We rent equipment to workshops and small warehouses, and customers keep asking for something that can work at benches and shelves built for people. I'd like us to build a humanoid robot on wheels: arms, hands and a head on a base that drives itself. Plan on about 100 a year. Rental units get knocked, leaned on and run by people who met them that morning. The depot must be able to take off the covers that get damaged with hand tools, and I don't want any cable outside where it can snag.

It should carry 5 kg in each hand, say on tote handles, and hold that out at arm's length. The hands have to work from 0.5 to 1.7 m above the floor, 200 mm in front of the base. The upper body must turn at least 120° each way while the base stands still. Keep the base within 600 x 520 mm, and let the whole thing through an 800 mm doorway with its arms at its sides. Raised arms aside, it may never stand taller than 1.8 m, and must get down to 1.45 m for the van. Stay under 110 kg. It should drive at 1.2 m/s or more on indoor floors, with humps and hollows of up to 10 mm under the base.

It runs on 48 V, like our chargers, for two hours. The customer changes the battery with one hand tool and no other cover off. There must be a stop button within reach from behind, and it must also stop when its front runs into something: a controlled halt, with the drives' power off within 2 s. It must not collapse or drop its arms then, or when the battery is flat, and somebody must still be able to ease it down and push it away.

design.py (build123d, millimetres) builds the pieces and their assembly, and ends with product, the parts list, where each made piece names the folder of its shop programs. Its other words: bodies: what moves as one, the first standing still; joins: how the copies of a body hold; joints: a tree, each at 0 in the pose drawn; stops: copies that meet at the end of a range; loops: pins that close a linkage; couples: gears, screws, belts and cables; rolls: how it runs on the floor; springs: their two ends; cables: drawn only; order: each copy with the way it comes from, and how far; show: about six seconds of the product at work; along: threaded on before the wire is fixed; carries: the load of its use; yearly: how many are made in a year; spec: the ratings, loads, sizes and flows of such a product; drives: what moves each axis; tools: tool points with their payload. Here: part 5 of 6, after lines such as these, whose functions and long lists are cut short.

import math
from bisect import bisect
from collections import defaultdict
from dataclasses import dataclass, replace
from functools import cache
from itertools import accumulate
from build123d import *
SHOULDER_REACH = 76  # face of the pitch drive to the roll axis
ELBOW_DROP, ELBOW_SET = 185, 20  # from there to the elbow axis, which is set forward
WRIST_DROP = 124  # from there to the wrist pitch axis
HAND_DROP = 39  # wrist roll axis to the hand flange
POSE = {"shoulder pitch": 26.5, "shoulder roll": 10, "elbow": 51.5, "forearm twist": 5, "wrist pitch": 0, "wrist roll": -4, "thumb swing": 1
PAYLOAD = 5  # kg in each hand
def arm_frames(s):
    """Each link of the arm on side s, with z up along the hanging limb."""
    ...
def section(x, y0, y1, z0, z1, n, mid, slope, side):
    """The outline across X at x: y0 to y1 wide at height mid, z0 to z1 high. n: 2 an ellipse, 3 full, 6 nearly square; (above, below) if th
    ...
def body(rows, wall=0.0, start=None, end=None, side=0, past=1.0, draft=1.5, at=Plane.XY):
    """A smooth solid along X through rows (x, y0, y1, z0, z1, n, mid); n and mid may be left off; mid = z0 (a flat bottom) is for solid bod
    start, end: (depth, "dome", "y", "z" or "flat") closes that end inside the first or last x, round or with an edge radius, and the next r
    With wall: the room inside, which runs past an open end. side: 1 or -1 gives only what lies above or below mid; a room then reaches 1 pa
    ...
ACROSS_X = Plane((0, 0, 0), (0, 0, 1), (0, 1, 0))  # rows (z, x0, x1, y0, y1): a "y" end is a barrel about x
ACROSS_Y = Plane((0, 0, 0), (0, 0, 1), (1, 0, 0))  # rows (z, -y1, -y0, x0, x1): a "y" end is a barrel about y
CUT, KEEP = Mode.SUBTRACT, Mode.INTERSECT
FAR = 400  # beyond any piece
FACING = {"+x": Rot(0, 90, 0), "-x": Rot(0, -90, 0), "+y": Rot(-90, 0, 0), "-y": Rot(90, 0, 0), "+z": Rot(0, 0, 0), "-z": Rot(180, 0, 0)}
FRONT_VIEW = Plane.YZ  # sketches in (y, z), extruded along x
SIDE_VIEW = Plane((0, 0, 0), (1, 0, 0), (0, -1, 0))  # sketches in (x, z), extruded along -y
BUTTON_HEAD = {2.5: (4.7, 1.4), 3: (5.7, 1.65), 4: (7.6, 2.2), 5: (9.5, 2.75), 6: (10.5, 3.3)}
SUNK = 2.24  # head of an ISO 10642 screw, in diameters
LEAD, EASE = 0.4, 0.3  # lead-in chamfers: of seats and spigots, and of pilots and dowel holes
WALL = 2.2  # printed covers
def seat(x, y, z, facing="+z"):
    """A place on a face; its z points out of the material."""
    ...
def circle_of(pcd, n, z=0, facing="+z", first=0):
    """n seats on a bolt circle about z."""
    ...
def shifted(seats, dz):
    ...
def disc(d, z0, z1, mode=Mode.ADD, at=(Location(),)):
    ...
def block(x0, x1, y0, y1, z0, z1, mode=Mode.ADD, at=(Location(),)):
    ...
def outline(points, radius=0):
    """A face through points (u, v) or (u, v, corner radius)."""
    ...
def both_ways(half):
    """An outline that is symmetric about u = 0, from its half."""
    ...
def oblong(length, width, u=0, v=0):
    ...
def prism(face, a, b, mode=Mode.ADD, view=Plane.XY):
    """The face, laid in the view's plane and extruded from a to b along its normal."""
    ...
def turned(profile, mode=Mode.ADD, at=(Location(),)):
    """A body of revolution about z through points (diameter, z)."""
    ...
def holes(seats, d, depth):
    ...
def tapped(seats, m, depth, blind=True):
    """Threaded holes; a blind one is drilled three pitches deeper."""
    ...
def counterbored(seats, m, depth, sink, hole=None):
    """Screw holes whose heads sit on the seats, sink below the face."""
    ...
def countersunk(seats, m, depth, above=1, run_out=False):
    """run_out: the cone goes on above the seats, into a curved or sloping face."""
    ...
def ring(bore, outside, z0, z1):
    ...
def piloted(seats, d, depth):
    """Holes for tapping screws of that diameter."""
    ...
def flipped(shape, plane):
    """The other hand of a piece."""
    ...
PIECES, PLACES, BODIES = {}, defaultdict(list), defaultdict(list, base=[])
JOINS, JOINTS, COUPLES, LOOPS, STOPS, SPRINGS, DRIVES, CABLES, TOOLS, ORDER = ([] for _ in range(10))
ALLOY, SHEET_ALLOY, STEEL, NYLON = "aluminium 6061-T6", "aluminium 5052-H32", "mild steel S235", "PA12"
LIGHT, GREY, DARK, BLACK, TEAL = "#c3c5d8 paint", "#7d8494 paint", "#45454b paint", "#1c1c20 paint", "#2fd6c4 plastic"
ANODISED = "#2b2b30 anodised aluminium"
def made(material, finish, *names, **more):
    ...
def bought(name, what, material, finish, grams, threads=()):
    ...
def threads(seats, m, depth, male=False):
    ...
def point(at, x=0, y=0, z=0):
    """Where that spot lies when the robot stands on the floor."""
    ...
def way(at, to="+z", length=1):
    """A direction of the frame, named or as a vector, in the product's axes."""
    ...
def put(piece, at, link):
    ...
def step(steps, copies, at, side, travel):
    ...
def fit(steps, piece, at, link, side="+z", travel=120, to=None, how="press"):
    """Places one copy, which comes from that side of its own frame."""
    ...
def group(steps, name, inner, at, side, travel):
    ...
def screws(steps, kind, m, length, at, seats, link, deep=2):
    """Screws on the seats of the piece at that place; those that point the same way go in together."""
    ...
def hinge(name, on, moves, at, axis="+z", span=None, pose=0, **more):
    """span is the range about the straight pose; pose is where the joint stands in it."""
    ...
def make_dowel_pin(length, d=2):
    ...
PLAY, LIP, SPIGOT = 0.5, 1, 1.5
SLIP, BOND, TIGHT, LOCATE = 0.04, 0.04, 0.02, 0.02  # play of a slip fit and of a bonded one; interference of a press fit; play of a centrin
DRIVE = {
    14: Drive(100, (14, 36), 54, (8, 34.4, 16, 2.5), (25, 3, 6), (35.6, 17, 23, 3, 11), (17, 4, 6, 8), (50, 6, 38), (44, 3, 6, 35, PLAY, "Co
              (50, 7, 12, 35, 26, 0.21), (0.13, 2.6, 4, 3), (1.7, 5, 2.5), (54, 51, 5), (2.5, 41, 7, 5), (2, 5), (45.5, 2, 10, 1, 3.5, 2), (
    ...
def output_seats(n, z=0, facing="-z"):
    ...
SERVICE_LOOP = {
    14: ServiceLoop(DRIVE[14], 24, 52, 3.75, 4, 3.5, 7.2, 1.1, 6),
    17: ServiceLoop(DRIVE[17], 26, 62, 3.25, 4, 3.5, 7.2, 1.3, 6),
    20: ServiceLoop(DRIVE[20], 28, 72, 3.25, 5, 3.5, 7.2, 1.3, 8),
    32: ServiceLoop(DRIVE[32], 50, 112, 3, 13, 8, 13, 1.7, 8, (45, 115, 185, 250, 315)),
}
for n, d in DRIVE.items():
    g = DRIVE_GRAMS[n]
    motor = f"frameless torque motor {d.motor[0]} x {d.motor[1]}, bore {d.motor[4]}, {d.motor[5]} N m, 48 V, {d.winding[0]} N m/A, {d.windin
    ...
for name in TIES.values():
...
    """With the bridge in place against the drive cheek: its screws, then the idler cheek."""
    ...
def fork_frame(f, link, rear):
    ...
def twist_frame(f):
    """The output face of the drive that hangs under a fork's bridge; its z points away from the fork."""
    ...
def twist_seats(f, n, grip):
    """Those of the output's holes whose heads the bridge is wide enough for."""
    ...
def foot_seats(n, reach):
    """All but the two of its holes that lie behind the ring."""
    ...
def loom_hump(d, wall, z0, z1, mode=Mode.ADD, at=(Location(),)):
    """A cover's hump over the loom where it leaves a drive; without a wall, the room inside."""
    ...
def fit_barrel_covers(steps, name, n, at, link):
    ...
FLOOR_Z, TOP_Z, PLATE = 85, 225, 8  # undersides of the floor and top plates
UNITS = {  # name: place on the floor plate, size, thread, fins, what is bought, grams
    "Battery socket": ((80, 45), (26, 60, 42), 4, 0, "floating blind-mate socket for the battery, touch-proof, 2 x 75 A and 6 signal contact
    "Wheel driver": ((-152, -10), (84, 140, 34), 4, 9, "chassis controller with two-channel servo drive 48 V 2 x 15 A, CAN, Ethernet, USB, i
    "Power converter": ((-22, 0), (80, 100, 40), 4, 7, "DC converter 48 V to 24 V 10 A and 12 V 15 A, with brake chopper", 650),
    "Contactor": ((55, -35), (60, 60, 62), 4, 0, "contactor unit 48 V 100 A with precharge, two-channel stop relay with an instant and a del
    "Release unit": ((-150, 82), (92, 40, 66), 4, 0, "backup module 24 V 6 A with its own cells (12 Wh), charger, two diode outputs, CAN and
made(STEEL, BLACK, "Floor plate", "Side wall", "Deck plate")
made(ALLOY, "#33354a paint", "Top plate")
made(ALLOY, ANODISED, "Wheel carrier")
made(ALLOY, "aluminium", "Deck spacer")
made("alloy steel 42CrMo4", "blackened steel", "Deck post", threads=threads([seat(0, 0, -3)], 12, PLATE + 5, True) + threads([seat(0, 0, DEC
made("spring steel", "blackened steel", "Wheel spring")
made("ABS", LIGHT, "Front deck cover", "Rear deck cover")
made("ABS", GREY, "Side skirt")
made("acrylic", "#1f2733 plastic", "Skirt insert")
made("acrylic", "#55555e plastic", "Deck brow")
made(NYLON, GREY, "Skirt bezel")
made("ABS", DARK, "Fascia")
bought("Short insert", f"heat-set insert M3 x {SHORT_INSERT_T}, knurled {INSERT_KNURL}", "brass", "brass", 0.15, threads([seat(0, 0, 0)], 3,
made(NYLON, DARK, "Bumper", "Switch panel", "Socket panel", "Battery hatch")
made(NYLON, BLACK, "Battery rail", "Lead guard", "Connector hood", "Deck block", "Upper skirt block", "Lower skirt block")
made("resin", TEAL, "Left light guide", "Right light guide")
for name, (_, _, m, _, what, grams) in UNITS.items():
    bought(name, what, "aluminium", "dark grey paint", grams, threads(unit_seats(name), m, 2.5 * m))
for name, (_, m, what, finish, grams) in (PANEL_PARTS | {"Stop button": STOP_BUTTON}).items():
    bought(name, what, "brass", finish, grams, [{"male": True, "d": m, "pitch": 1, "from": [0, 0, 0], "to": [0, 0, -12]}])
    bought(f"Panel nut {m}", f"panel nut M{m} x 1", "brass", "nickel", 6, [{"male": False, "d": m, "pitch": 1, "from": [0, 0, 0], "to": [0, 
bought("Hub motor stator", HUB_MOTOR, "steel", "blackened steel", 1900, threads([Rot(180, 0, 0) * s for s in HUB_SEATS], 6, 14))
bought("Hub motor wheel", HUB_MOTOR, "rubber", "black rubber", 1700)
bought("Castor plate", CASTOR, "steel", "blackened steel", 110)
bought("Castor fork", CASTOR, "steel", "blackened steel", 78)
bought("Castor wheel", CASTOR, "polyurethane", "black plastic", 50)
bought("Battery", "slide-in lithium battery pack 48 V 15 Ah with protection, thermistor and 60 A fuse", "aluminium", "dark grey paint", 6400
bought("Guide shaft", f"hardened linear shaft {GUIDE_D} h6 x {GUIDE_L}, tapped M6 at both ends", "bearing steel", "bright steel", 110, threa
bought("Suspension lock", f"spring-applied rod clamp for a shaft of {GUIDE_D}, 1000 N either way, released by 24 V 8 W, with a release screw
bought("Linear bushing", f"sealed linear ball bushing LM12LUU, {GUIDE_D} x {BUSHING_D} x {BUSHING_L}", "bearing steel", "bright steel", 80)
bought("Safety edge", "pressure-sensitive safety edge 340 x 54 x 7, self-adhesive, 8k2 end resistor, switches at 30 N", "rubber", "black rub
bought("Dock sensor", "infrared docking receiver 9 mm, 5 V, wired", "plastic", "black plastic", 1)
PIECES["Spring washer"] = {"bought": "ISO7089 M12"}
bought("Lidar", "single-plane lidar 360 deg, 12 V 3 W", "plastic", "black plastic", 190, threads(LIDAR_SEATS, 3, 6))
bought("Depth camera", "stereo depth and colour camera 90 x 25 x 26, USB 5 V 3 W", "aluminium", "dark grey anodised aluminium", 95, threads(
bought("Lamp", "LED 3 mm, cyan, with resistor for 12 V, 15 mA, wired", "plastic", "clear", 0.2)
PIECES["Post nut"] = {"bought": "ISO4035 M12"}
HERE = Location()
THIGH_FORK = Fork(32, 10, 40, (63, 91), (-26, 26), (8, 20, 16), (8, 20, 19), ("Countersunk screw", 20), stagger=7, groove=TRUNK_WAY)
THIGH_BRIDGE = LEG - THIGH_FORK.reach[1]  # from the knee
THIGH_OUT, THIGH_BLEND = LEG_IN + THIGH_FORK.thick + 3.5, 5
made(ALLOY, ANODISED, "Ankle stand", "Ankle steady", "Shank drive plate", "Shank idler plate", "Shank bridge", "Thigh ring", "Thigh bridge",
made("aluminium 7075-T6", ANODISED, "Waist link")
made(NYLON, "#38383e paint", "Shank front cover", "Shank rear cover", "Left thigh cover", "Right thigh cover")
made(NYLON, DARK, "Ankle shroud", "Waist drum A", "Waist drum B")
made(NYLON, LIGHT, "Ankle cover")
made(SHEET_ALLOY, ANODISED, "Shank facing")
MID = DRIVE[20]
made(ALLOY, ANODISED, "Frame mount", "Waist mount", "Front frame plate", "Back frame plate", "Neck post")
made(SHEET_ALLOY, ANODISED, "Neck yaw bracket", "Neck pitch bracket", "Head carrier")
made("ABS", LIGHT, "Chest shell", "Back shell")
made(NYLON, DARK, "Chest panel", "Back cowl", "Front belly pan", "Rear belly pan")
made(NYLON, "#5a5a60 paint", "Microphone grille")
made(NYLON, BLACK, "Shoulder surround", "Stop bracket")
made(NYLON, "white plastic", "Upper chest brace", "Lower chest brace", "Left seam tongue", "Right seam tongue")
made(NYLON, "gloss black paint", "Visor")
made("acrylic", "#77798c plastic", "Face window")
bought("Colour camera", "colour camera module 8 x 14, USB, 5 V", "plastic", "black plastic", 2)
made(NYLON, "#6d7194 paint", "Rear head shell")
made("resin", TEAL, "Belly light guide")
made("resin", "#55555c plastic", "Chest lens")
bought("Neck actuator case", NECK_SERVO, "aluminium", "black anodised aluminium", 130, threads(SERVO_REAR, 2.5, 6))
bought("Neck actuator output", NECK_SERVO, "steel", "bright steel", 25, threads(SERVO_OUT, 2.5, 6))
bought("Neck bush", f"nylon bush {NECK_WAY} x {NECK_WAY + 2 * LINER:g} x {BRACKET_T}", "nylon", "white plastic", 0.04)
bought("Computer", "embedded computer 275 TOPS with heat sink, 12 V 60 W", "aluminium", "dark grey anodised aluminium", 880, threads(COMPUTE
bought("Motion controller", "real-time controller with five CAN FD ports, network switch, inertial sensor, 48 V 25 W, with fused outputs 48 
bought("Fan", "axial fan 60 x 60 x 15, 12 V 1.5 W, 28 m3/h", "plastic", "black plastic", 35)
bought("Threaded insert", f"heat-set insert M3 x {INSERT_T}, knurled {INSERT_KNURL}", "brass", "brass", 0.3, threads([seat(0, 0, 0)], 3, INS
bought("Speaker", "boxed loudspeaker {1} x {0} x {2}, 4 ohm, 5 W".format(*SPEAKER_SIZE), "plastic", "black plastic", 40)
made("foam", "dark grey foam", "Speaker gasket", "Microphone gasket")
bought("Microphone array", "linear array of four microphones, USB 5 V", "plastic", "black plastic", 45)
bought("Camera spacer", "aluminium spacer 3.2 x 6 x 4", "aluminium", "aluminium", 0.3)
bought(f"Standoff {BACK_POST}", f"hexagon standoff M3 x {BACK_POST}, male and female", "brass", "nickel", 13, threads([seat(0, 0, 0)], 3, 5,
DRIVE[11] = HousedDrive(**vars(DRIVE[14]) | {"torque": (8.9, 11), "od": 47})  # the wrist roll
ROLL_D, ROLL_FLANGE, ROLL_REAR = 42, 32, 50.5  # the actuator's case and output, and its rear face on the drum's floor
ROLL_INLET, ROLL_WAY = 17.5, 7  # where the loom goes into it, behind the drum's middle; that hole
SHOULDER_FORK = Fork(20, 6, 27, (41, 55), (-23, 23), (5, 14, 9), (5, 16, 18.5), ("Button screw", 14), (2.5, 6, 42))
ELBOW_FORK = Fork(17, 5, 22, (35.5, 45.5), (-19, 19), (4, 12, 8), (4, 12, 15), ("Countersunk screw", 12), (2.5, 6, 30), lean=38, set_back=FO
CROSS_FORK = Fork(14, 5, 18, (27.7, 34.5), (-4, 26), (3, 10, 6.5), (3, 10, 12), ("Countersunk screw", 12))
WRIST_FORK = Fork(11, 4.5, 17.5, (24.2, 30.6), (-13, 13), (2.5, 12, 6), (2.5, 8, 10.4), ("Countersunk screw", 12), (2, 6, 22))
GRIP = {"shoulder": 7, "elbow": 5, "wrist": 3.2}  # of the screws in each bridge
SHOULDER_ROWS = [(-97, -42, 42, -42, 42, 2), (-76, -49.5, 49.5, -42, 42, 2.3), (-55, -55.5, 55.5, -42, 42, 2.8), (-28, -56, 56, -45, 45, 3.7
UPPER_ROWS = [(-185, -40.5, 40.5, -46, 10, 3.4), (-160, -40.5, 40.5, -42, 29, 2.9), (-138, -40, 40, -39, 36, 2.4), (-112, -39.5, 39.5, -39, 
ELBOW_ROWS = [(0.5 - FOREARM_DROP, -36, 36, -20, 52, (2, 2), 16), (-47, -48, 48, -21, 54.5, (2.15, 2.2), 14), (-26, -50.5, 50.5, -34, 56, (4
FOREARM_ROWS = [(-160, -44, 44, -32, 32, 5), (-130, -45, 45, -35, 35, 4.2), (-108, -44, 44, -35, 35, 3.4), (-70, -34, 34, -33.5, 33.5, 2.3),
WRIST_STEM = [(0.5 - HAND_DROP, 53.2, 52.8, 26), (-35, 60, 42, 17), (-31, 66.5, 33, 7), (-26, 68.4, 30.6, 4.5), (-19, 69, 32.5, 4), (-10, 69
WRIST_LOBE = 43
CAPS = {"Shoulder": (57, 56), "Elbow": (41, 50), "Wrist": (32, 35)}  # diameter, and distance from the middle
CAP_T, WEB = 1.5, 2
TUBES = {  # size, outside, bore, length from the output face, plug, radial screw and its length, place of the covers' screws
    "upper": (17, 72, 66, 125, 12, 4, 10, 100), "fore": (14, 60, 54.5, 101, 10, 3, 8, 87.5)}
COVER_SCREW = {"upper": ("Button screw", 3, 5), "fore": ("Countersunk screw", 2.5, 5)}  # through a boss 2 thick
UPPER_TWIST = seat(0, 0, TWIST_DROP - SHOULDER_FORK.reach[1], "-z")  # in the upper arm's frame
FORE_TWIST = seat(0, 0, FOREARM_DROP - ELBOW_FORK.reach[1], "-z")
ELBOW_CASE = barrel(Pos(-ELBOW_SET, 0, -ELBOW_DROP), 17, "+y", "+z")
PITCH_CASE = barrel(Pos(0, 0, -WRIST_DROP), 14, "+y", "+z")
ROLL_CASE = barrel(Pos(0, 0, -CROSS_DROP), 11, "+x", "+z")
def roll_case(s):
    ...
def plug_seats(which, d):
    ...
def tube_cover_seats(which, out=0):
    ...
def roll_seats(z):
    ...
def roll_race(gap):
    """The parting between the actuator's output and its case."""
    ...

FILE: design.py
def make_wrist_actuator_case():
    d = DRIVE[11]
    stub, end, inlet = d.ball[0] - LOCATE, d.span + d.ball[2], d.span / 2 + ROLL_INLET
    with BuildPart() as case:
        turned([(ROLL_D, PLAY), (ROLL_FLANGE + 0.1, PLAY), *roll_race(0.1), (d.tube[1], end), (stub - 2 * EASE, end), (stub, end - EASE), (stub, ROLL_REAR), (ROLL_D - 1, ROLL_REAR), (ROLL_D, ROLL_REAR - 0.5)])
        block(-ROLL_WAY / 2, ROLL_D, -ROLL_WAY / 2, ROLL_WAY / 2, inlet - ROLL_WAY / 2 - 1, inlet + ROLL_WAY / 2, CUT)
        tapped(roll_seats(ROLL_REAR), 2.5, 6, False)
    return case.part


def make_wrist_actuator_output():
    d = DRIVE[11]
    pilot = d.roller[2]
    with BuildPart() as flange:
        turned([(d.tube[1], -SPIGOT), (pilot - 2 * EASE, -SPIGOT), (pilot, EASE - SPIGOT), (pilot, 0), (ROLL_FLANGE, 0), *roll_race(0)])
        tapped(output_seats(11), d.output[1], 8.5, False)
    return flange.part


# ---------------------------------------------------------------- covers of the arms
def yoke_shell(rows, at, *solid):
    """A hollow stem, whose last section is turned about the joint's axis into two domed lobes. solid: prisms in which it isn't hollowed."""
    with BuildPart() as room:
        add(body(rows, WALL, draft=0, at=at))
        for face, a, b, view in solid:
            prism(face, a, b, CUT, view)
    with BuildPart() as shell:
        add(body(rows, draft=0, at=at))
        revolve(Face(at * section(*rows[-1][:6], 0, 0, 1)), Axis(at.origin, at.y_dir), 180)
        add(room.part, mode=CUT)
    return shell.part


def yoke_cover(name, f, shell, rear, gap, swings, bore):
    """The half over the drive cheek. gap: the room for the barrel; swings: notches that the link above swings into; bore: the room under the bridge."""
    d, frame, (cap, out) = DRIVE[f.size], fork_frame(f, HERE, rear), CAPS[name]
    face = d.span / 2 - out
    with BuildPart() as cheek:
        cheek_blank(replace(f, thick=f.thick + 0.3, radius=f.radius + 0.3, reach=(f.reach[0], f.reach[1] + 0.3), sides=(f.sides[0] - 0.3, f.sides[1] + 0.3)), -f.thick - 0.3)
    with BuildPart() as cover:
        add(shell)
        block(-FAR, FAR, -FAR, FAR, -FAR, d.span / 2 - 0.1, KEEP, [frame])
        disc(gap, -0.2, d.span, CUT, [frame])
        for notch, a, b, view in swings:
            prism(notch, a, b, CUT, view)
        block(-f.reach[1] - 0.3, 0, f.sides[0] - 0.3, f.sides[1] + 0.3, -0.2, d.span, CUT, [frame])
        disc(bore, 0, FAR, CUT, [frame * twist_frame(f)])
        add(frame * cheek.part, mode=CUT)
        disc(2 * f.radius, face + CAP_T, -f.thick, at=[frame])
        turned([(0, face - 2), (cap + 0.3, face - 2), (cap + 0.3, face + CAP_T - 0.4), (cap - 3, face + CAP_T - 0.4), (cap - 3, -f.thick - WEB), (0, -f.thick - WEB)], CUT, [frame])
        if f.output[0] == "Button screw":
            disc(BUTTON_HEAD[d.output[1]][0] + 1, 0, out, CUT, [frame * s for s in f.head_seats()])
        disc(d.roller[2], face, 0, CUT, [frame])
        block(-f.loom_turn.length - 1, 0, -d.loom_way / 2, d.loom_way / 2, -5.1, 0, CUT, [frame * f.clock])  # room for the cable in the cheek's slot
        countersunk([frame * s for s in f.cover_seats(-f.thick - WEB, "-z")], f.cover[0], WEB)
    return cover.part


def saddle(low, half, radius):
    return outline([(-half, 90), (-half, low, radius), (half, low, radius), (half, 90)])


SHOULDER_SADDLE, ARMPIT = -18, -49  # the notches between the lobes, outside and inside


@cache
def make_shoulder_cover_a():
    half = MID.span / 2 + 0.2
    shell = yoke_shell(SHOULDER_ROWS, ACROSS_X, (saddle(SHOULDER_SADDLE - 3, 70, 1), -70, 70, SIDE_VIEW))
    return yoke_cover("Shoulder", SHOULDER_FORK, shell, "+x", MID.od + 2 * WALL + 2,
                      [(saddle(SHOULDER_SADDLE, half, 40), -60, 60, SIDE_VIEW), (saddle(ARMPIT / 2, half, 10), -60, 0, SIDE_VIEW), (saddle(ARMPIT, 35, 32), -60, 0, SIDE_VIEW)], TUBES["upper"][1] + 2)


def make_shoulder_cover_b():
    return flipped(make_shoulder_cover_a(), Plane.YZ)


ELBOW_BARREL = DRIVE[17].od + 2 * WALL + 1
ELBOW_POINT, CROOK, CROOK_VIEW = -8, -19.5, Plane((0, 0, 0), (0, 1, 0), (1, 0, 1))  # the yoke's edge behind the barrel; its floor in front, which slopes at 45 degrees


@cache
def make_elbow_cover_a():
    half = DRIVE[17].span / 2 + 0.2
    shell = yoke_shell(ELBOW_ROWS, ACROSS_Y, (saddle(ELBOW_POINT - WALL, 70, 1), -70, 70, FRONT_VIEW), (saddle(CROOK - WALL, 70, 1), -80, 0, CROOK_VIEW))
    return yoke_cover("Elbow", ELBOW_FORK, shell, "+y", ELBOW_BARREL + 1.2,
                      [(saddle(CROOK, half, 8), -80, 0, CROOK_VIEW), (saddle(ELBOW_POINT, half, 14), -70, 70, FRONT_VIEW)], TUBES["fore"][1] + 1.6)


def make_elbow_cover_b():
    return flipped(make_elbow_cover_a(), Plane.XZ)


def make_wrist_cover():
    """One arm of the Y: a round lobe on a waisted stem, which flares into a collar over the force sensor."""
    d, out = DRIVE[11], CAPS["Wrist"][1]
    with BuildPart() as shell:
        disc(WRIST_LOBE, -out, out, at=[FACING["+x"]])
        fillet(shell.edges().filter_by(GeomType.CIRCLE), 3)
        loft([Pos(0, 0, z) * outline([(-x / 2, -y / 2), (x / 2, -y / 2), (x / 2, y / 2), (-x / 2, y / 2)], r) for z, x, y, r in WRIST_STEM])
    return yoke_cover("Wrist", WRIST_FORK, shell.part, "+x", d.od + 1.2, [(saddle(-30, d.span / 2 + 0.2, 11), -60, 60, SIDE_VIEW)], SENSOR_NECK + 0.6)


def round_cap(name):
    with BuildPart() as cap:
        disc(CAPS[name][0], 0, CAP_T)
    return cap.part


def make_shoulder_cap():
    return round_cap("Shoulder")


def make_elbow_cap():
    return round_cap("Elbow")


def make_wrist_cap():
    return round_cap("Wrist")


def make_arm_ring():
    with BuildPart() as part:
        turned([(TUBES["upper"][1] + 0.2, -4), (83, -4), (83, 2.4), (79, 2.4), (79, -1.5), (TUBES["upper"][1] + 0.2, -1.5)])
    return part.part


CROSS_ROOM = DRIVE[14].span / 2 + CROSS_FORK.thick + 0.5  # half the forearm's mouth


def elbow_scoop(t):
    """The hollow above the elbow that the forearm folds into, grown by t."""
    prism(outline([(t - 46, t / 2 - 100), (t - 25, t / 2 - 128, 8 + t), (t - 25, -FAR), (-60, -FAR), (-60, t / 2 - 100)]), -FAR, FAR, CUT, SIDE_VIEW)


def tube_cover(which, rows, twist):
    """The half toward -y, with a boss that stands on the tube."""
    at = [twist * s for s in tube_cover_seats(which) if (twist * s).position.Y < 0]
    with BuildPart(mode=Mode.PRIVATE) as room:
        add(body(rows, WALL, draft=0, at=ACROSS_Y))
        disc(TUBES[which][1] + 0.4, 0, TUBES[which][3] + 1, at=[twist])
        disc(11, 0, 30, CUT, at)
        block(-FAR, FAR, -FAR, FAR, -FAR, 12 - ELBOW_DROP, CUT)
        if which == "upper":
            elbow_scoop(WALL)
        else:
            block(-FAR, FAR, -FAR, -CROSS_ROOM, -FAR, FAR, CUT)
    add(body(rows, draft=0, at=ACROSS_Y))
    if which == "upper":
        elbow_scoop(0)
        disc(ELBOW_BARREL, 1.2, DRIVE[17].length - 0.5, at=[ELBOW_CASE])
        loom_hump(DRIVE[17], 1.5, 1.2, 20, at=[ELBOW_CASE])
        loom_hump(DRIVE[17], 0, 1 + WALL, 20, CUT, [ELBOW_CASE])
        disc(DRIVE[17].od + 1, -5, FAR, CUT, [ELBOW_CASE])
    add(room.part, mode=CUT)
    block(-FAR, FAR, -FAR, -0.1, -FAR, FAR, KEEP)
    if which == "upper":
        counterbored(shifted(at, 2), COVER_SCREW[which][1], 2, 20)
    else:
        countersunk(shifted(at, 2), COVER_SCREW[which][1], 2, 5)


@cache
def make_upper_arm_cover_a():
    with BuildPart() as cover:
        tube_cover("upper", UPPER_ROWS, UPPER_TWIST)
    return cover.part


def make_upper_arm_cover_b():
    return flipped(make_upper_arm_cover_a(), Plane.XZ)


WRIST_SWING, CHEEK_DROP = 60, 33  # the wrist pitches so far each way; the cheeks of the cover reach so far past that axis


@cache
def forearm_cover():
    """It flares over the pitch drive. The lips of its mouth just clear the cross at full swing, and sweep round into a cheek at each side."""
    f = CROSS_FORK
    slot, axis = CROSS_ROOM, Pos(0, 0, -WRIST_DROP)
    with BuildPart() as cross:
        cheek_blank(replace(f, thick=2 * slot, radius=f.radius + 0.6, reach=(f.reach[0], 70), sides=(f.sides[0] - 0.6, f.sides[1] + 0.6)), -f.thick - 0.5)
    with BuildPart() as cover:
        tube_cover("fore", FOREARM_ROWS, FORE_TWIST)
        side = [(-50, 140), (-50, -22), (-26, -7, 7), (-15, -CHEEK_DROP, 18), (26, -CHEEK_DROP, 18), (28, 16, 6), (50, 10), (50, 140)]
        prism(outline([(x, z - WRIST_DROP, *r) for x, z, *r in side]), 0, FAR, KEEP, SIDE_VIEW)
        for turn in (-WRIST_SWING, WRIST_SWING):
            add(barrel(axis * Rot(0, turn, 0), 14, "+y", "+z") * cross.part, mode=CUT)
        block(-FAR, FAR, -slot, slot, -FAR, -14, CUT, [axis])
        block(-FAR, FAR, -FAR, -slot - WALL, -FAR, FAR, CUT)  # the cheek's flat
        holes([Rot(0, 0, turn) * seat(0, -38, -4, "-y") for turn in (-60, 60)], 3, 6)  # vents under the elbow's seam
    return cover.part


@cache
def make_inner_forearm_cover():
    with BuildPart() as cover:
        add(forearm_cover())
        holes([Pos(s * 30, -34, -100) * Rot(0, 0, s * 60) * seat(0, -4, 0, "-y") for s in (-1, 1)], 4, 11)  # vents of the pitch drive
        holes([seat(0, -45, -WRIST_DROP - 4, "-y")], 3.5, 8)  # drain hole
    return cover.part


def make_inner_forearm_cover_b():
    return flipped(make_inner_forearm_cover(), Plane.XZ)


KEYPAD, KEYPAD_LEAD = seat(0, -39, FORE_TWIST.position.Z - TUBES["fore"][7], "-y"), 9  # it hides the cover's screw; its lead goes in beside that


@cache
def make_outer_forearm_cover():
    with BuildPart() as cover:
        add(forearm_cover())
        with BuildPart():
            loft([KEYPAD * Pos(0, 0, z) * oblong(length, width) for z, length, width in ((-11, 38, 23), (0, 32, 16))], ruled=True)
            disc(TUBES["fore"][1] + 5, -FAR, FAR, CUT)
        prism(oblong(28.3, 12.3), -3, 0, CUT, Plane(KEYPAD))
        holes([KEYPAD], SUNK * COVER_SCREW["fore"][1], 7)
        holes([KEYPAD * Pos(KEYPAD_LEAD, 0, 0)], 5, 11)
        holes([seat(-4, -45, 10 - WRIST_DROP - CHEEK_DROP, "-y")], 3.5, 8)  # drain hole
    return cover.part


def make_outer_forearm_cover_b():
    return flipped(make_outer_forearm_cover(), Plane.XZ)


def make_forearm_keypad():
    with BuildPart() as keypad:
        prism(oblong(28, 12), -3, 0.5)
        disc(7, 0.5, 1.5, at=[Pos(x, 0, 0) for x in (-7, 7)])
    return keypad.part


# The force sensor hangs under the wrist's bridge, on the bolt circle of a size 14 output; z runs toward the hand.
SENSOR_HUB, SENSOR_NECK, SENSOR_D, SENSOR_L, CUFF_D, CUFF_L = HAND_DROP - WRIST_FORK.reach[1], 34, 52, 27, 45, 9


def cuff_seats(d, z):
    return circle_of(d, 4, z, "+x", 45)


def make_force_sensor():
    end, pilot = SENSOR_HUB + SENSOR_L, DRIVE[14].roller[2]
    with BuildPart() as sensor:
        turned([(6, -SPIGOT), (pilot, -SPIGOT), (pilot, 0), (SENSOR_NECK, 0), (SENSOR_NECK, SENSOR_HUB), (SENSOR_D - 1, SENSOR_HUB), (SENSOR_D, SENSOR_HUB + 0.5), (SENSOR_D, end),
                (CUFF_D, end), (CUFF_D, end + CUFF_L), (6, end + CUFF_L)])
        tapped(output_seats(14), 3, 8, False)
        tapped(cuff_seats(CUFF_D, end + CUFF_L / 2), 2.5, 7, False)
    return sensor.part


made(ALLOY, ANODISED, "Shoulder link", "Elbow link", "Wrist link", "Wrist cross", "Upper arm tube", "Forearm tube", "Shoulder bridge", "Elbow bridge", "Wrist bridge",
     *[f"{fork} {side} cheek" for fork in ("Shoulder", "Elbow", "Cross", "Wrist") for side in ("drive", "idler")])
made(NYLON, LIGHT, "Shoulder cover A", "Shoulder cover B", "Elbow cover A", "Elbow cover B", "Wrist cover", "Upper arm cover A", "Upper arm cover B", "Inner forearm cover", "Outer forearm cover",
     "Inner forearm cover B", "Outer forearm cover B")
made(NYLON, "#2e2e33 paint", "Shoulder barrel A", "Shoulder barrel B", "Arm ring")
made("acrylic", "#303035 plastic", "Shoulder cap", "Elbow cap")
made("acrylic", "#66666b plastic", "Wrist cap")
WRIST_ACTUATOR = "hollow-shaft servo actuator {} x {}, strain wave gear size 11, 100 to 1, {} N m average, {} N m peak, 48 V 2 A, CAN, with brake and two encoders".format(ROLL_D, ROLL_REAR, *DRIVE[11].torque)
bought("Wrist actuator case", WRIST_ACTUATOR, "aluminium", "black anodised aluminium", 215, threads(roll_seats(ROLL_REAR), 2.5, 6))
bought("Wrist actuator output", WRIST_ACTUATOR, "steel", "blackened steel", 60, threads(output_seats(11), 3, 8.5))

for part in ("inner", "outer"):
    PIECES[f"Ball bearing {part} 11"] = PIECES[f"Ball bearing {part} 14"]
bought("Forearm keypad", "two-key teach pad 28 x 12, self-adhesive", "plastic", "black plastic", 2)
bought("Force sensor", "six-axis force and torque sensor 52 mm, hollow, 24 V, CAN", "aluminium", "dark grey steel", 170,
       threads(output_seats(14), 3, 8) + threads(cuff_seats(CUFF_D, SENSOR_HUB + SENSOR_L + CUFF_L / 2), 2.5, 7))


def cover_yoke(name, f, frame, rear, link, halves):
    """halves: the piece and place of the cover over the drive cheek, then over the idler."""
    at, d = fork_frame(f, frame, rear), DRIVE[f.size]
    for (piece, place), s, out in zip(halves, (-1, 1), ("-z", "+z")):
        cover = put(piece, place, link)
        step(ORDER, [cover], at, out, 70)
        screws(ORDER, "Countersunk screw", *f.cover[:2], at, f.cover_seats(d.span / 2 + s * (d.span / 2 + f.thick + WEB), out), link)
        # the cap sticks on with tape that peels off, for the screws behind it
        fit(ORDER, f"{name} cap", at * seat(0, 0, d.span / 2 + s * (CAPS[name][1] + 0.4 - CAP_T), out), link, travel=8, to=cover, how="glue")


def build_segment(steps, which, tube, link_piece, twist, frame, case, names, links, fork_at, fork, grip, bridge_piece):
    """A tube with its twist drive, the bridge on that drive's output, and the ring link at its far end."""
    n, od, _, _, _, m, length, _ = TUBES[which]
    copy = fit(steps, tube, frame * twist, links[1])
    fit_drive(steps, names, n, frame * twist, fork_at * twist_frame(fork), links[1], links[0], 180, True)
    fit(steps, link_piece, frame * case, links[1], "-x", 30)
    screws(steps, "Countersunk screw", m, length, frame * twist, plug_seats(which, od - 0.8), links[1])
    fit_bridge(steps, bridge_piece, fork, fork_at, links[0])
    screws(steps, "Cap screw", DRIVE[n].output[1], grip + 7, fork_at, twist_seats(fork, n, grip), links[0])
    return copy


def build_arm(side, s):
    root, _, yoke, upper, elbow, forearm, cross, wrist = arm_frames(s)
    links = [f"{side} {name}" for name in ("shoulder", "shoulder yoke", "upper arm", "elbow yoke", "forearm", "wrist cross", "hand")]
    roll_out, elbow_out, pitch_out, wrist_out = barrel(yoke, 20, "+x", "+z"), fork_frame(ELBOW_FORK, elbow, "+y"), barrel(cross, 14, "+y", "+z"), barrel(wrist, 11, "+x", "+z")
    half_turn = Rot(0, 0, 180)

    fit(ORDER, "Shoulder link", roll_case(s), links[0], "-x", 30)
    screws(ORDER, "Cap screw", 5, 16, roll_case(s), foot_seats(20, SHOULDER_REACH), links[0])
    cap = fit_drive(ORDER, f"{side} shoulder roll", 20, roll_case(s), roll_out, links[0], links[1], 150)
    fit_barrel_covers(ORDER, "Shoulder barrel", 20, roll_case(s), links[0])

    aside = []
    tube = build_segment(aside, "upper", "Upper arm tube", "Elbow link", UPPER_TWIST, upper, ELBOW_CASE, f"{side} upper arm twist", links[1:3], roll_out, SHOULDER_FORK, GRIP["shoulder"], "Shoulder bridge")
    dark_ring = put("Arm ring", upper, links[2])
    aside.insert(1, {"put": [dark_ring], "from": way(upper), "travel": 50})
    JOINS.append([dark_ring, tube, "glue"])
    elbow_cap = fit_drive(aside, f"{side} elbow", 17, upper * ELBOW_CASE, elbow_out * ELBOW_FORK.clock, links[2], links[3], 180)
    for half, out in (("A", "-y"), ("B", "+y")):
        fit(aside, f"Upper arm cover {half}", upper, links[2], out, 50)
    screws(aside, *COVER_SCREW["upper"], upper * UPPER_TWIST, tube_cover_seats("upper", 2), links[2])
    group(ORDER, links[2], aside, yoke, "-z", 30)
    fit_drive_cheek(ORDER, "Shoulder", SHOULDER_FORK, roll_out, links[1])
    close_fork(ORDER, "Shoulder", SHOULDER_FORK, roll_out, links[1], links[0], cap)
    cover_yoke("Shoulder", SHOULDER_FORK, yoke, "+x", links[1], [(f"Shoulder cover {half}", yoke if s < 0 else yoke * half_turn) for half in ("AB" if s < 0 else "BA")])

    aside, joint = [], []
    build_segment(aside, "fore", "Forearm tube", "Wrist link", FORE_TWIST, forearm, PITCH_CASE, f"{side} forearm twist", links[3:5], elbow_out, ELBOW_FORK, GRIP["elbow"], "Elbow bridge")
    pitch_cap = fit_drive(aside, f"{side} wrist pitch", 14, forearm * PITCH_CASE, pitch_out * CROSS_FORK.clock, links[4], links[5], 180)
    press_dowels(joint, CROSS_FORK, pitch_out, links[5], fit(joint, "Wrist cross", cross * ROLL_CASE, links[5]))
    actuator = [put("Wrist actuator case", cross * ROLL_CASE, links[5]), put("Wrist actuator output", wrist_out, links[6])]
    step(joint, actuator, cross * ROLL_CASE, "-z", 65)
    screws(joint, "Countersunk screw", 2.5, 8, cross * ROLL_CASE, roll_seats(DRIVE[11].length), links[5])
    DRIVES.append({"joint": f"{side} wrist roll", "by": actuator, "rated": DRIVE[11].torque[0], "peak": DRIVE[11].torque[1], "speed": 180, "brake": True})
    group(aside, links[5], joint, cross, "-z", 30)
    fit_drive_cheek(aside, "Cross", CROSS_FORK, pitch_out, links[5])
    close_fork(aside, "Cross", CROSS_FORK, pitch_out, links[5], links[4], pitch_cap)
    outer = forearm if s < 0 else forearm * half_turn
    fit(aside, "Inner forearm cover B" if s < 0 else "Inner forearm cover", forearm, links[4], (0, -s, 0), 50)
    cover = fit(aside, "Outer forearm cover" if s < 0 else "Outer forearm cover B", forearm, links[4], (0, s, 0), 50)
    screws(aside, *COVER_SCREW["fore"], forearm * FORE_TWIST, tube_cover_seats("fore", 2), links[4])
    fit(aside, "Forearm keypad", outer * KEYPAD, links[4], travel=10, to=cover, how="glue")
    group(ORDER, links[4], aside, elbow, "-z", 30)
    fit_drive_cheek(ORDER, "Elbow", ELBOW_FORK, elbow_out, links[3])
    close_fork(ORDER, "Elbow", ELBOW_FORK, elbow_out, links[3], links[2], elbow_cap)
    cover_yoke("Elbow", ELBOW_FORK, elbow, "+y", links[3], [("Elbow cover A", elbow), ("Elbow cover B", elbow)])

    aside = []
    fit(aside, "Force sensor", wrist_out * twist_frame(WRIST_FORK), links[6])
    fit_bridge(aside, "Wrist bridge", WRIST_FORK, wrist_out, links[6])
    screws(aside, "Cap screw", 3, 10, wrist_out, twist_seats(WRIST_FORK, 14, GRIP["wrist"]), links[6])
    group(ORDER, f"{side} force sensor", aside, wrist, "-z", 20)
    fit_drive_cheek(ORDER, "Wrist", WRIST_FORK, wrist_out, links[6])
    close_fork(ORDER, "Wrist", WRIST_FORK, wrist_out, links[6], links[5], actuator[0])
    cover_yoke("Wrist", WRIST_FORK, wrist, "+x", links[6], [("Wrist cover", wrist), ("Wrist cover", wrist * half_turn)])

    for name, on, moves, at, axis, span, pose in (
            ("shoulder pitch", "torso", links[0], root, "-y", (-170, 170), POSE["shoulder pitch"]),
            ("shoulder roll", *links[0:2], yoke, (s, 0, 0), (-15, 150), POSE["shoulder roll"]),
            ("upper arm twist", *links[1:3], upper, "+z", (-170, 170), 0),
            ("elbow", *links[2:4], elbow, "+y", (-15, 150), POSE["elbow"]),
            ("forearm twist", *links[3:5], forearm, (0, 0, -s), (-170, 170), POSE["forearm twist"]),
            ("wrist pitch", *links[4:6], cross, "+y", (-WRIST_SWING, WRIST_SWING), POSE["wrist pitch"]),
            ("wrist roll", *links[5:7], wrist, (s, 0, 0), (-95, 75), POSE["wrist roll"])):
        hinge(f"{side} {name}", on, moves, at, axis, span, pose)


# ---------------------------------------------------------------- hands: x out of the palm, z toward the wrist, from the hand flange
HAND_ROWS = [(-156, -41.5, 41.5, -18, 8, (5, 5), -5), (-142, -41.5, 41.5, -20, 10, (5, 4), -5), (-118, -42, 42, -23, 12, (4.5, 2.5), -2), (-90, -40, 40, -24, 14, (3.8, 2.3), -1),
             (-70, -29.5, 29.5, -23.5, 19, (2.6, 2.4), -2), (-54, -25.5, 25.5, -25, 24, (2, 2), 0), (-27, -26, 26, -26, 26, (2, 2), 0)]  # the back is crowned, the palm flat
KNUCKLE_X, KNUCKLE_Z, FINGER_Y = -5, -149, {"index": 30, "middle": 10, "ring": -10, "little": -30}
PALM_X, PALM_T = 9, 3
BACK_X, BACK_Z = -14.1, (-138, -78)  # the back of the hand comes off, for the thumb's motor
KNUCKLE_HOOD = (-16.2, 19, 52)  # its underside; width and length of the ridge over each finger
FINGER_HALF, LINK_Y, LINK_T, TONGUE, EAR_T = 7.5, 6, 1.5, 2.5, 3
BONE_BACK = {"Finger": 7.5, "Thumb": 10}  # from the line of its pins
TIP_D, TIP_CROOK = (13, 11), 7  # a round tip tapers to its end, and leans toward the palm
CRANK, CRANK_MID = 9, 45  # the rod's pin from the knuckle; the curl at which that arm is square to the rod
ANCHOR, HORN, HORN_MID = 7.5, 5.3, 38  # the link's pins: behind the knuckle, and on the tip at that bend
ACTUATOR_W, ACTUATOR_L, ACTUATOR_TAIL = 10, 39, 3  # its length before the tail pin, and behind it
TAIL = Pos(7.7, 0, 51)  # that pin, from the knuckle: pinned at both ends, the actuator takes no side load
DIGITS = {"Finger": (38, 34, 70, 80, 90), "Thumb": (22, 20, 35, 48, 60)}  # first and second bone, their bends as drawn, full curl
THUMB_AXIS, THUMB_REACH, THUMB_SLANT = (-9, 18.5, -67), (75, -56), 36
THUMB_KNUCKLE = Pos(THUMB_REACH[0], 0, THUMB_REACH[1]) * Rot(0, -THUMB_SLANT, 0) * Rot(0, 0, 180)
GEARMOTOR, MOTOR_FACE, MOTOR_SHAFT = (10, 12, 34), -13.5, 9  # with gearbox and encoder; heights count from the thumb's axis point
THUMB_HUB, SPINDLE_D, SPINDLE_Z, SPINDLE_FLAT, SPINDLE_SLOT = (-4, 8), 6, (-12.7, 18.3), 2.5, (-1.55, 1.05)  # the spindle runs in the hand above and below the hub; the motor only turns it
PALM_SCREWS, BACK_BOSS = [(-19, -83), (1, -83), (0, -128)], (6, -5)  # they pass the hand into bosses of its back: diameter, end
BOSS_PLAY, PALM_HOLE = 0.6, 2.8  # round each boss in the hand; the screws' holes in hand and palm leave as much
BACK_GAP = 0.4  # over the bosses' ends and under the knuckles' hood, so that the back seats on its flat face
PIN, PIN_PLAY, PIN_SEAT = 2, 0.25, 2.1  # the pins are bonded into their seats
CONTROLLER_SEAT, THUMB_LEAD, LEAD_Z = -48, (28, -91), -91.5  # the thumb's lead leaves the palm under the thumb's root


def bend(angle):
    return Rot(0, -angle, 0)


def digit_frames(kind):
    """The first bone, the tip, and the link's two pins, in the knuckle's frame."""
    first, _, curl, tip_curl, _ = DIGITS[kind]
    bone = bend(curl)
    tip = bone * Pos(0, 0, -first) * bend(tip_curl)
    return bone, tip, Pos(-ANCHOR, 0, 0), tip * bend(-HORN_MID) * Pos(HORN, 0, 0)


def crank_pin(curl):
    return bend(curl - CRANK_MID) * Pos(CRANK, 0, 0)


def rod_reach(curl):
    """From the actuator's tail pin to its rod's eye."""
    return (TAIL.position - crank_pin(curl).position).length


def actuator_frame(curl):
    """At the tail pin; the rod points along -z."""
    return Plane(TAIL.position, Vector(0, 1, 0).cross(TAIL.position - crank_pin(curl).position), TAIL.position - crank_pin(curl).position).location


def across(at, y0, y1, d, mode=Mode.ADD):
    disc(d, y0, y1, mode, [at * FACING["+y"]])


def digit_section(z, back, pad, radius):
    """A rounded section of a bone; its link lies beside it."""
    return Pos(0, 0, z) * outline([(back, -FINGER_HALF), (pad, -FINGER_HALF), (pad, LINK_Y - 0.2), (back, LINK_Y - 0.2)], radius)


def first_bone(kind):
    length = DIGITS[kind][0]
    joint, lever = Pos(0, 0, -length), [bend(-CRANK_MID)]
    with BuildPart() as bone:
        loft([digit_section(*row) for row in ((0, -4.4, 4.4, 2), (-9, -BONE_BACK[kind], 6.5, 5.5), (-length, -6.5, 6, 5.5))], ruled=True)
        across(HERE, -FINGER_HALF, LINK_Y - 0.2, 9)
        block(0, CRANK, -FINGER_HALF, LINK_Y - 0.2, -3.2, 3.2, at=lever)
        across(crank_pin(0), -FINGER_HALF, LINK_Y - 0.2, 6.4)
        across(joint, -FAR, FAR, 16.8, CUT)
        across(joint, -TONGUE, TONGUE, 10)
        block(-4, 4, -TONGUE, TONGUE, -length, 10 - length)
        block(3.8, 14, -1.75, 1.75, -10, 5, CUT)  # for the rod
        across(crank_pin(0), -FAR, FAR, PIN_SEAT, CUT)
        for at in (HERE, joint):
            across(at, -FAR, FAR, PIN + PIN_PLAY, CUT)
    return bone.part


def tip_bone(kind):
    """The link lies in a fork between its cheek and an ear, so that the pin bears at both ends."""
    length, horn, ear = DIGITS[kind][1], bend(-HORN_MID) * Pos(HORN, 0, 0), LINK_Y + LINK_T + 0.3
    (x, _, z), pulp = horn.position, Pos(-0.5, (LINK_Y - 0.2 - FINGER_HALF) / 2, 0) * bend(TIP_CROOK)
    with BuildPart() as tip:
        across(HERE, -FINGER_HALF, LINK_Y - 0.2, 16)
        fillet(tip.edges().filter_by(GeomType.CIRCLE).sort_by(Axis.Y)[0], 3)
        with BuildSketch(Plane(pulp * Plane.XZ.location)):
            Polygon((0, 0), (0, -length), (TIP_D[1] / 2, -length), (TIP_D[0] / 2, -10), (TIP_D[1] / 2, 0), align=None)
            fillet(vertices().sort_by_distance((TIP_D[1] / 2, -length, 0))[0], TIP_D[1] / 2 - 0.5)
        revolve(axis=pulp.z_axis)
        block(-FAR, FAR, -TONGUE - 0.3, TONGUE + 0.3, -6, FAR, CUT)
        prism(outline([(x - 3.2, z + 3.2, 3), (x + 3.2, z + 3.2, 3), (x + 3.2, z - 3, 4), (x - 1.4, z - 10.5, 1), (x - 7, z - 10.5, 2), (x - 7, z - 4, 3)]), -ear - EAR_T, -ear, view=SIDE_VIEW)
        prism(outline([(x + 0.6, z - 4.4), (x - 1.6, z - 10), (x - 6.5, z - 10), (x - 6.5, z - 4.4)]), -ear, -TONGUE - 0.3, view=SIDE_VIEW)
        across(HERE, -FAR, ear, PIN_SEAT, CUT)
        across(horn, TONGUE, FAR, PIN_SEAT, CUT)
    return tip.part


def link_length(kind):
    _, _, anchor, horn = digit_frames(kind)
    return (horn.position - anchor.position).length


def digit_link(kind):
    """Lies flat; it bows round the knuckle's axle."""
    length = link_length(kind)
    with BuildPart() as link:
        prism(outline([(-2.6, -2.3, 2), (-2.6, 2.4, 2), (6.5, 7.8, 6), (length + 2.5, 2.3, 2), (length + 2.5, -2.3, 2), (length - 3, -2.3, 3), (7.5, 3.2, 2), (2, -2.3, 2)]), 0, LINK_T)
        holes([seat(x, 0, LINK_T) for x in (0, length)], PIN + 0.15, LINK_T)
    return link.part


def make_finger_bone():
    return first_bone("Finger")


def make_finger_tip():
    return tip_bone("Finger")


def make_finger_link():
    return digit_link("Finger")


def make_thumb_bone():
    return first_bone("Thumb")


def make_thumb_tip():
    return tip_bone("Thumb")


def make_thumb_link():
    return digit_link("Thumb")


LINK_PIN = 8


def make_link_pin():
    return make_dowel_pin(LINK_PIN)


ROD_PISTON = 21  # from the eye to the nut inside the case


def make_finger_actuator_case():
    half, low, high = ACTUATOR_W / 2, ROD_PISTON - rod_reach(0) - 0.05, ROD_PISTON + 3.05 - rod_reach(DIGITS["Finger"][4])
    with BuildPart() as case:
        block(-half, half, -half, half, -ACTUATOR_L, ACTUATOR_TAIL)
        turned([(0, -ACTUATOR_L), (3.1, -ACTUATOR_L), (3.1, low), (6.1, low), (6.1, high), (0, high)], CUT)
        across(HERE, -half, half, PIN + 0.05, CUT)
    return case.part


def make_finger_actuator_rod():
    with BuildPart() as rod:
        turned([(0, 1.5), (2.8, 1.5), (3, 3), (3, ROD_PISTON), (6, ROD_PISTON), (6, ROD_PISTON + 3), (0, ROD_PISTON + 3)])
        across(HERE, -1.5, 1.5, 4.4)
        across(HERE, -1.5, 1.5, PIN + 0.05, CUT)
    return rod.part


def make_thumb_motor_case():
    x, y, length = GEARMOTOR
    with BuildPart() as case:
        block(-x / 2, x / 2, -y / 2, y / 2, -length, 0)
        turned([(0, 0), (3.05, 0), (3.05, -2), (6.1, -2), (6.1, -4.1), (0, -4.1)], CUT)
    return case.part


def make_thumb_motor_shaft():
    with BuildPart() as shaft:
        turned([(0, MOTOR_SHAFT), (3, MOTOR_SHAFT), (3, -2.05), (6, -2.05), (6, -4.05), (0, -4.05)])
        block(1, 2, -2, 2, 0.5, MOTOR_SHAFT, CUT)
    return shaft.part


def spindle_blank():
    (low, high), d = SPINDLE_Z, SPINDLE_D
    with BuildPart() as blank:
        turned([(0, low), (d - 2 * EASE, low), (d, low + EASE), (d, high - EASE), (d - 2 * EASE, high), (0, high)])
    return blank.part


def make_thumb_spindle():
    """Its flat drives the hub; its slot takes the motor's D shaft, and passes no side load to it."""
    low, d = SPINDLE_Z[0], SPINDLE_D
    with BuildPart() as spindle:
        add(spindle_blank())
        block(-d, d, SPINDLE_FLAT, d, low, THUMB_HUB[1], CUT)
        block(*SPINDLE_SLOT, -d, d, low, MOTOR_FACE + MOTOR_SHAFT + 0.3, CUT)
    return spindle.part


def digit_bay(at, open_to):
    """Room for an actuator to swing, open toward the palm, and for the first bone and its link."""
    half, (x, _, z) = ACTUATOR_W / 2 + 0.2, TAIL.position
    front, rear = z - ACTUATOR_L - 0.5, z + ACTUATOR_TAIL + 0.4
    for place in at:
        prism(outline([(x - half - 1, front), (open_to, front), (open_to, rear), (x - half + 0.1, rear)]), -half, half, CUT, Plane(place * SIDE_VIEW.location))
    block(-FAR, FAR, -FINGER_HALF - 0.3, FINGER_HALF + 0.3, -30, 4, CUT, at)
    block(-10.5, open_to, -FINGER_HALF - 0.3, FINGER_HALF + 0.3, 0, 6, CUT, at)
    block(-2, open_to, -FINGER_HALF - 0.3, FINGER_HALF + 0.3, 0, front + 0.1, CUT, at)
    block(x - 1.5, open_to, -1.5, 1.5, z, rear + 5, CUT, at)  # for its lead


def make_thumb_base():
    low, high = THUMB_HUB
    with BuildPart() as base:
        add(THUMB_KNUCKLE * body([(-6, -12.5, 9, -11, 11, 4), (14, -16, 14, -13.5, 13.5, 2.8), (40, -16, 15, -14, 14, 2.6), (68, -13, 15, -12, 12, 2.6)], end=(11, "dome"), draft=0, at=ACROSS_X))
        disc(12, low, high)
        prism(outline([(0, low), (26, low, 3), (28, -10), (41, -10), (37, 4, 8), (0, 4)]), -6, 6, view=SIDE_VIEW)
        with BuildPart(mode=CUT):
            disc(SPINDLE_D + 0.1, low, high)
            block(-4, 4, SPINDLE_FLAT + 0.05, 4, low, high, CUT)
        digit_bay([THUMB_KNUCKLE], 16)
        for pin in (HERE, Pos(-ANCHOR, 0, 0), TAIL):
            across(THUMB_KNUCKLE * pin, -FAR, FAR, PIN_SEAT, CUT)
    return base.part


def knuckles(hand=1):
    return [Pos(KNUCKLE_X, hand * y, KNUCKLE_Z) for y in FINGER_Y.values()]


CUFF_SEATS = cuff_seats(SENSOR_D - 1, -SENSOR_L - CUFF_L / 2)


def palm_seats(x, hand=1):
    return [seat(x, hand * y, z, "+x") for y, z in PALM_SCREWS]


@cache
def hand_shape():
    return body(HAND_ROWS, draft=0, at=ACROSS_Y)

@cache
def make_left_hand():
    (x, y, z), (deep, wide, length), (boss, boss_end) = THUMB_AXIS, GEARMOTOR, BACK_BOSS
    with BuildPart() as hand:
        add(hand_shape())
        block(PALM_X, FAR, -FAR, FAR, -FAR, z + THUMB_HUB[0] - 0.3, CUT)
        block(-FAR, BACK_X, -FAR, FAR, *BACK_Z, CUT)
        end = HAND_ROWS[0][0] + 0.5
        prism(outline([(-40, 0), (-40, BACK_Z[0]), (KNUCKLE_HOOD[0] + BACK_GAP, BACK_Z[0]), (KNUCKLE_HOOD[0] + BACK_GAP, end, 5), (2, end, 6), (14, BACK_Z[0]), (40, BACK_Z[0]), (40, 0)]), -FAR, FAR, KEEP, SIDE_VIEW)  # round lugs
        turned([(0, -SENSOR_L), (CUFF_D + 0.2, -SENSOR_L), (CUFF_D + 0.2, -SENSOR_L - CUFF_L - 0.5), (40, -SENSOR_L - CUFF_L - 0.5), (40, CONTROLLER_SEAT), (0, CONTROLLER_SEAT)], CUT)
        digit_bay(knuckles(), 20)
        block(x - 7, FAR, y - 7, FAR, z + THUMB_HUB[0] - 0.3, z + THUMB_HUB[1] + 0.3, CUT)  # the thumb swings in here
        disc(SPINDLE_D + 0.2, z + MOTOR_FACE, 0, CUT, [Pos(x, y, 0)])
        block(-FAR, x + deep / 2 + 0.1, y - wide / 2 - 0.1, y + wide / 2 + 0.1, z + MOTOR_FACE - length - MOTOR_SHAFT - 0.3, z + MOTOR_FACE + 0.1, CUT)  # the motor goes in low, and is pushed up
        block(-2, PALM_X, -32, 32, LEAD_Z - 2, LEAD_Z + 3, CUT)  # cable ways
        block(x, PALM_X, y - 2, y + 2, LEAD_Z - 2, LEAD_Z + 3, CUT)
        block(-2, PALM_X, -13, -5, LEAD_Z, CONTROLLER_SEAT, CUT)
        for pin in (HERE, Pos(-ANCHOR, 0, 0), TAIL):
            across(Pos(KNUCKLE_X, 0, KNUCKLE_Z) * pin, -FAR, FAR, PIN_SEAT, CUT)
        countersunk(CUFF_SEATS, 2.5, 5, 2)
        holes(palm_seats(PALM_X), PALM_HOLE, PALM_X - boss_end)
        holes(palm_seats(boss_end + BACK_GAP), boss + BOSS_PLAY, boss_end + BACK_GAP - BACK_X)
        button = [Rot(0, 0, -20) * seat(-25, 0, -47, "-x")]
        holes(shifted(button, 3), 19, 4.5)
        turned([(0, -2), (15, -2), (15, 0.5), (12, 1.7), (6, 2.4), (0, 2.5)], at=button)  # the round button in its recess is one with the hand
    return hand.part


def make_right_hand():
    return flipped(make_left_hand(), Plane.XZ)


@cache
def make_left_hand_back():
    (x, y, z), (_, wide, length), (boss, boss_end) = THUMB_AXIS, GEARMOTOR, BACK_BOSS
    foot = z + MOTOR_FACE - length - 0.1
    with BuildPart() as back:
        add(hand_shape())
        under, width, run = KNUCKLE_HOOD
        for finger in FINGER_Y.values():  # the knuckles rise out of the crown
            turned([(0, 0), (width - 5, 0), (width, 3), (width, 9), (width / 2, run), (0, run)], at=[Pos(abs(finger) / 20 - 12.5, finger, KNUCKLE_Z - 2) * Rot(finger / 6, -4, 0)])
        prism(outline([(-40, KNUCKLE_Z - 3), (under - 1.2, KNUCKLE_Z - 3), (under, KNUCKLE_Z), (under, BACK_Z[0] + 0.25), (BACK_X, BACK_Z[0] + 0.25), (BACK_X, BACK_Z[1] - 0.25), (-40, BACK_Z[1] - 0.25)]), -FAR, FAR, KEEP, SIDE_VIEW)
        holes([seat(-40, gap, KNUCKLE_Z - 3.5, "-x") for gap in (-20, 0, 20)], 6, 40)  # scallops between them
        block(BACK_X, x + 3, y - wide / 2 + 1, y + wide / 2 - 1, foot - 6, foot)  # keeps the thumb's motor up
        disc(boss, BACK_X - boss_end, 0, at=palm_seats(boss_end))
        piloted(palm_seats(boss_end), 2.2, boss_end - BACK_X + 1)
    return back.part


def make_right_hand_back():
    return flipped(make_left_hand_back(), Plane.XZ)


@cache
def make_left_palm():
    with BuildPart() as palm:
        prism(outline(both_ways([(36, -142.5, 3), (36, -100, 12), (28, -72.5, 4)])), PALM_X, PALM_X + PALM_T, view=FRONT_VIEW)
        chamfer(palm.faces().sort_by(Axis.X)[-1].edges(), 1.5)
        holes(palm_seats(PALM_X + PALM_T), PALM_HOLE, PALM_T)
        holes([seat(PALM_X + PALM_T, THUMB_LEAD[0], THUMB_LEAD[1], "+x")], 3, PALM_T)
    return palm.part


def make_right_palm():
    return flipped(make_left_palm(), Plane.XZ)


def make_hand_controller():
    return ring(5, 39.8, 0, 8)


made(NYLON, LIGHT, "Left hand", "Right hand", "Left hand back", "Right hand back", "Thumb base")
made("aluminium 7075-T6", "aluminium", "Thumb spindle")
made(NYLON, "#2a2a2d paint", "Left palm", "Right palm", "Finger bone", "Finger tip")
made(NYLON, "#77777d paint", "Thumb bone", "Thumb tip")
made("steel C45", "blackened steel", "Finger link", "Thumb link")
FINGER_ACTUATOR, THUMB_MOTOR = "micro linear servo actuator, coreless motor, planetary gear and self-locking screw, 8 V, 100 N, stroke 13, with rod eye and tail pivot", "micro metal gear motor N20, 1000 to 1, 6 V, 15 rpm, encoder"
bought("Finger actuator case", FINGER_ACTUATOR, "aluminium", "black anodised aluminium", 19)
bought("Finger actuator rod", FINGER_ACTUATOR, "stainless steel", "stainless steel", 2)
bought("Thumb motor case", THUMB_MOTOR, "steel", "zinc steel", 12)
bought("Thumb motor shaft", THUMB_MOTOR, "steel", "bright steel", 1)
bought("Hand controller", "six-channel actuator controller, potted, 48 V, CAN, with outputs 8 V 3 A and 24 V 0.2 A", "plastic", "black plastic", 16)
PIECES["Link pin"] = {"bought": f"ISO2338 {PIN}x{LINK_PIN}"}


def dowel(steps, length, at, y, link, to, side="+z"):
    name = f"Dowel pin {length}"
    PIECES[name] = {"bought": f"ISO2338 {PIN}x{length}"}
    return fit(steps, name, at * seat(0, y, 0, "+y"), link, side, length + 6, to, "glue")


def stroke(kind):
    """Of the rod, from the curl as drawn to the open and the closed digit."""
    _, _, curl, _, full = DIGITS[kind]
    return [round(rod_reach(curl) - rod_reach(end), 2) for end in (0, full)]


def build_digit(steps, kind, name, at, palm, **more):
    """A finger or the thumb's end, with its actuator."""
    bone_at, tip_at, anchor, horn = digit_frames(kind)
    curl = DIGITS[kind][2]
    case_link, rod_link, bone_link, tip_link, strap = (f"{name} {part}" for part in ("actuator", "rod", "bone", "tip", "link"))
    case_at, along, aside = at * actuator_frame(curl), horn.position - anchor.position, []
    rod_at = case_at * Pos(0, 0, -rod_reach(curl))
    bone = fit(aside, f"{kind} bone", at * bone_at, bone_link)
    case, rod = put("Finger actuator case", case_at, case_link), put("Finger actuator rod", rod_at, rod_link)
    step(aside, [case, rod], case_at, "+z", 15)
    dowel(aside, 12, rod_at, -6.5, bone_link, bone, "-z")
    tip = put(f"{kind} tip", at * tip_at, tip_link)
    step(aside, [tip], at * bone_at, "-z", 18)
    dowel(aside, 12, at * tip_at, -6.5, tip_link, tip, "-z")
    fit(aside, f"{kind} link", at * anchor * Plane((0, LINK_Y, 0), along, (0, 1, 0)).location, strap, "-x", 14)
    fit(aside, "Link pin", at * horn * seat(0, TONGUE + 0.3, 0, "+y"), tip_link, travel=LINK_PIN + 2, to=tip, how="glue")
    group(steps, name, aside, at, "+x", 45)
    hinge(case_link, palm, case_link, case_at, "-y")
    JOINTS.append({"name": name, "type": "slide", "on": case_link, "moves": rod_link, "at": point(rod_at), "axis": way(case_at), "range": stroke(kind), **more})
    hinge(bone_link, palm, bone_link, at, "-y")
    hinge(tip_link, bone_link, tip_link, at * tip_at, "-y")
    hinge(strap, palm, strap, at * anchor * Pos(0, LINK_Y + LINK_T / 2, 0), "-y")
    LOOPS.append({"between": [bone_link, rod_link], "at": point(rod_at), "axis": way(at, "+y")})
    LOOPS.append({"between": [strap, tip_link], "at": point(at * horn, 0, LINK_Y + LINK_T / 2), "axis": way(at, "+y")})
    DRIVES.append({"joint": name, "by": [case, rod], "rated": 100, "peak": 150, "speed": 13, "brake": True})  # it has no brake: its screw locks itself


def hand_frame(s):
    return arm_frames(s)[7] * Pos(0, 0, -HAND_DROP) * Rot(0, 0, -90 * s)


def thumb_frame(s, swing=POSE["thumb swing"]):
    return hand_frame(s) * Pos(THUMB_AXIS[0], -s * THUMB_AXIS[1], THUMB_AXIS[2]) * Rot(0, 0, -s * swing)


def build_hand(side, s):
    at, link, thumb, aside, inner = hand_frame(s), f"{side} hand", f"{side} thumb base", [], []
    hand = fit(aside, f"{side.title()} hand", at, link)
    for finger, knuckle in zip(FINGER_Y, knuckles(-s)):
        under_thumb = {"after": {f"{side} thumb": stroke("Thumb")[0]}} if finger == "index" else {}
        build_digit(aside, "Finger", f"{side} {finger}", at * knuckle, link, **under_thumb)
    for pin, length in ((HERE, 80), (Pos(-ANCHOR, 0, 0), 80), (TAIL, 75)):
        dowel(aside, length, at * Pos(KNUCKLE_X, 0, KNUCKLE_Z) * pin, -length / 2, link, hand)
    root = thumb_frame(s)
    base = fit(inner, "Thumb base", root, thumb)
    build_digit(inner, "Thumb", f"{side} thumb", root * THUMB_KNUCKLE, thumb, after={f"{side} index": stroke("Finger")[0]})  # in the fist it lies over the index finger: each runs its whole stroke with the other open
    for pin, length in ((HERE, 20), (Pos(-ANCHOR, 0, 0), 20), (TAIL, 16)):
        dowel(inner, length, root * THUMB_KNUCKLE * pin, -length / 2, thumb, base)
    group(aside, thumb, inner, root, "+x", 60)
    fit(aside, "Thumb spindle", root, thumb, travel=60, to=base, how="glue")
    motor = [put(f"Thumb motor {part}", frame * Pos(0, 0, MOTOR_FACE), body) for part, frame, body in (("case", thumb_frame(s, 0), link), ("shaft", root, thumb))]
    aside.append({"put": motor, "path": [way(at, "-z", MOTOR_SHAFT + 0.1), way(at, "-x", 25)]})
    fit(aside, f"{side.title()} hand back", at, link, "-x", 20)
    aside.append({"put": [put(f"{side.title()} palm", at, link)], "path": [way(at, "+x", 2), way(at, (0, s, 0), 90)]})
    screws(aside, "Tapping screw", 2.2, 25, at, palm_seats(PALM_X + PALM_T, -s), link)
    fit(aside, "Hand controller", at * Pos(0, 0, CONTROLLER_SEAT), link, travel=35, to=hand, how="glue")
    group(ORDER, link, aside, at, "-z", 25)
    screws(ORDER, "Countersunk screw", 2.5, 8, at, CUFF_SEATS, link)
    hinge(f"{side} thumb swing", link, thumb, root, (0, 0, -s), (0, 90), POSE["thumb swing"])
    DRIVES.append({"joint": f"{side} thumb swing", "by": motor, "rated": 0.15, "peak": 0.5, "speed": 90, "brake": False})
    TOOLS.append({"on": hand, "at": point(at, 25, 0, KNUCKLE_Z + 26), "payload_kg": PAYLOAD})


# ---------------------------------------------------------------- cables
# A loom runs on past every board and is only tapped there. At waist yaw, shoulder pitch and both twists of the arm it turns with the drive's tube, and a service loop takes the whole range.
# In the forks, which swing half as far or less, its cores lie loose in the tube and are laid untwisted at mid-range.
# All cores, CAN and Ethernet too, are finely stranded robot grades, made for torsion and for moving bends of six diameters.
# Each link's length of loom is laid in before that link is closed, and joined to the next by crimp contacts in a sleeve, which are not drawn
TRUNK_Z, TRUNK_FAN = 312, 40  # over the deck plate; where its cores part for the two rear posts
LANE_X = 82  # between the wheel carriers and the battery
SHOULDER_TURN, SPUR_GAP = 126, 6  # from the face of a shoulder pitch drive to where its loom turns toward the back; its spur runs this far beside it


def over_board(n, r=None):
    """The loom's corners from outside a drive's notch to the top of its tube."""
    d = DRIVE[n]
    return (r or d.loom_r, 0, d.z_loom), (0, 0, d.z_loom)


def over_outlet(n, z):
    """The loom's corner straight beyond a service loop's outlet."""
    x, y, _ = SERVICE_LOOP[n].outlet.position
    return x, y, z


def unit_top(name):
    return FLOOR_Z + PLATE + UNITS[name][1][2]
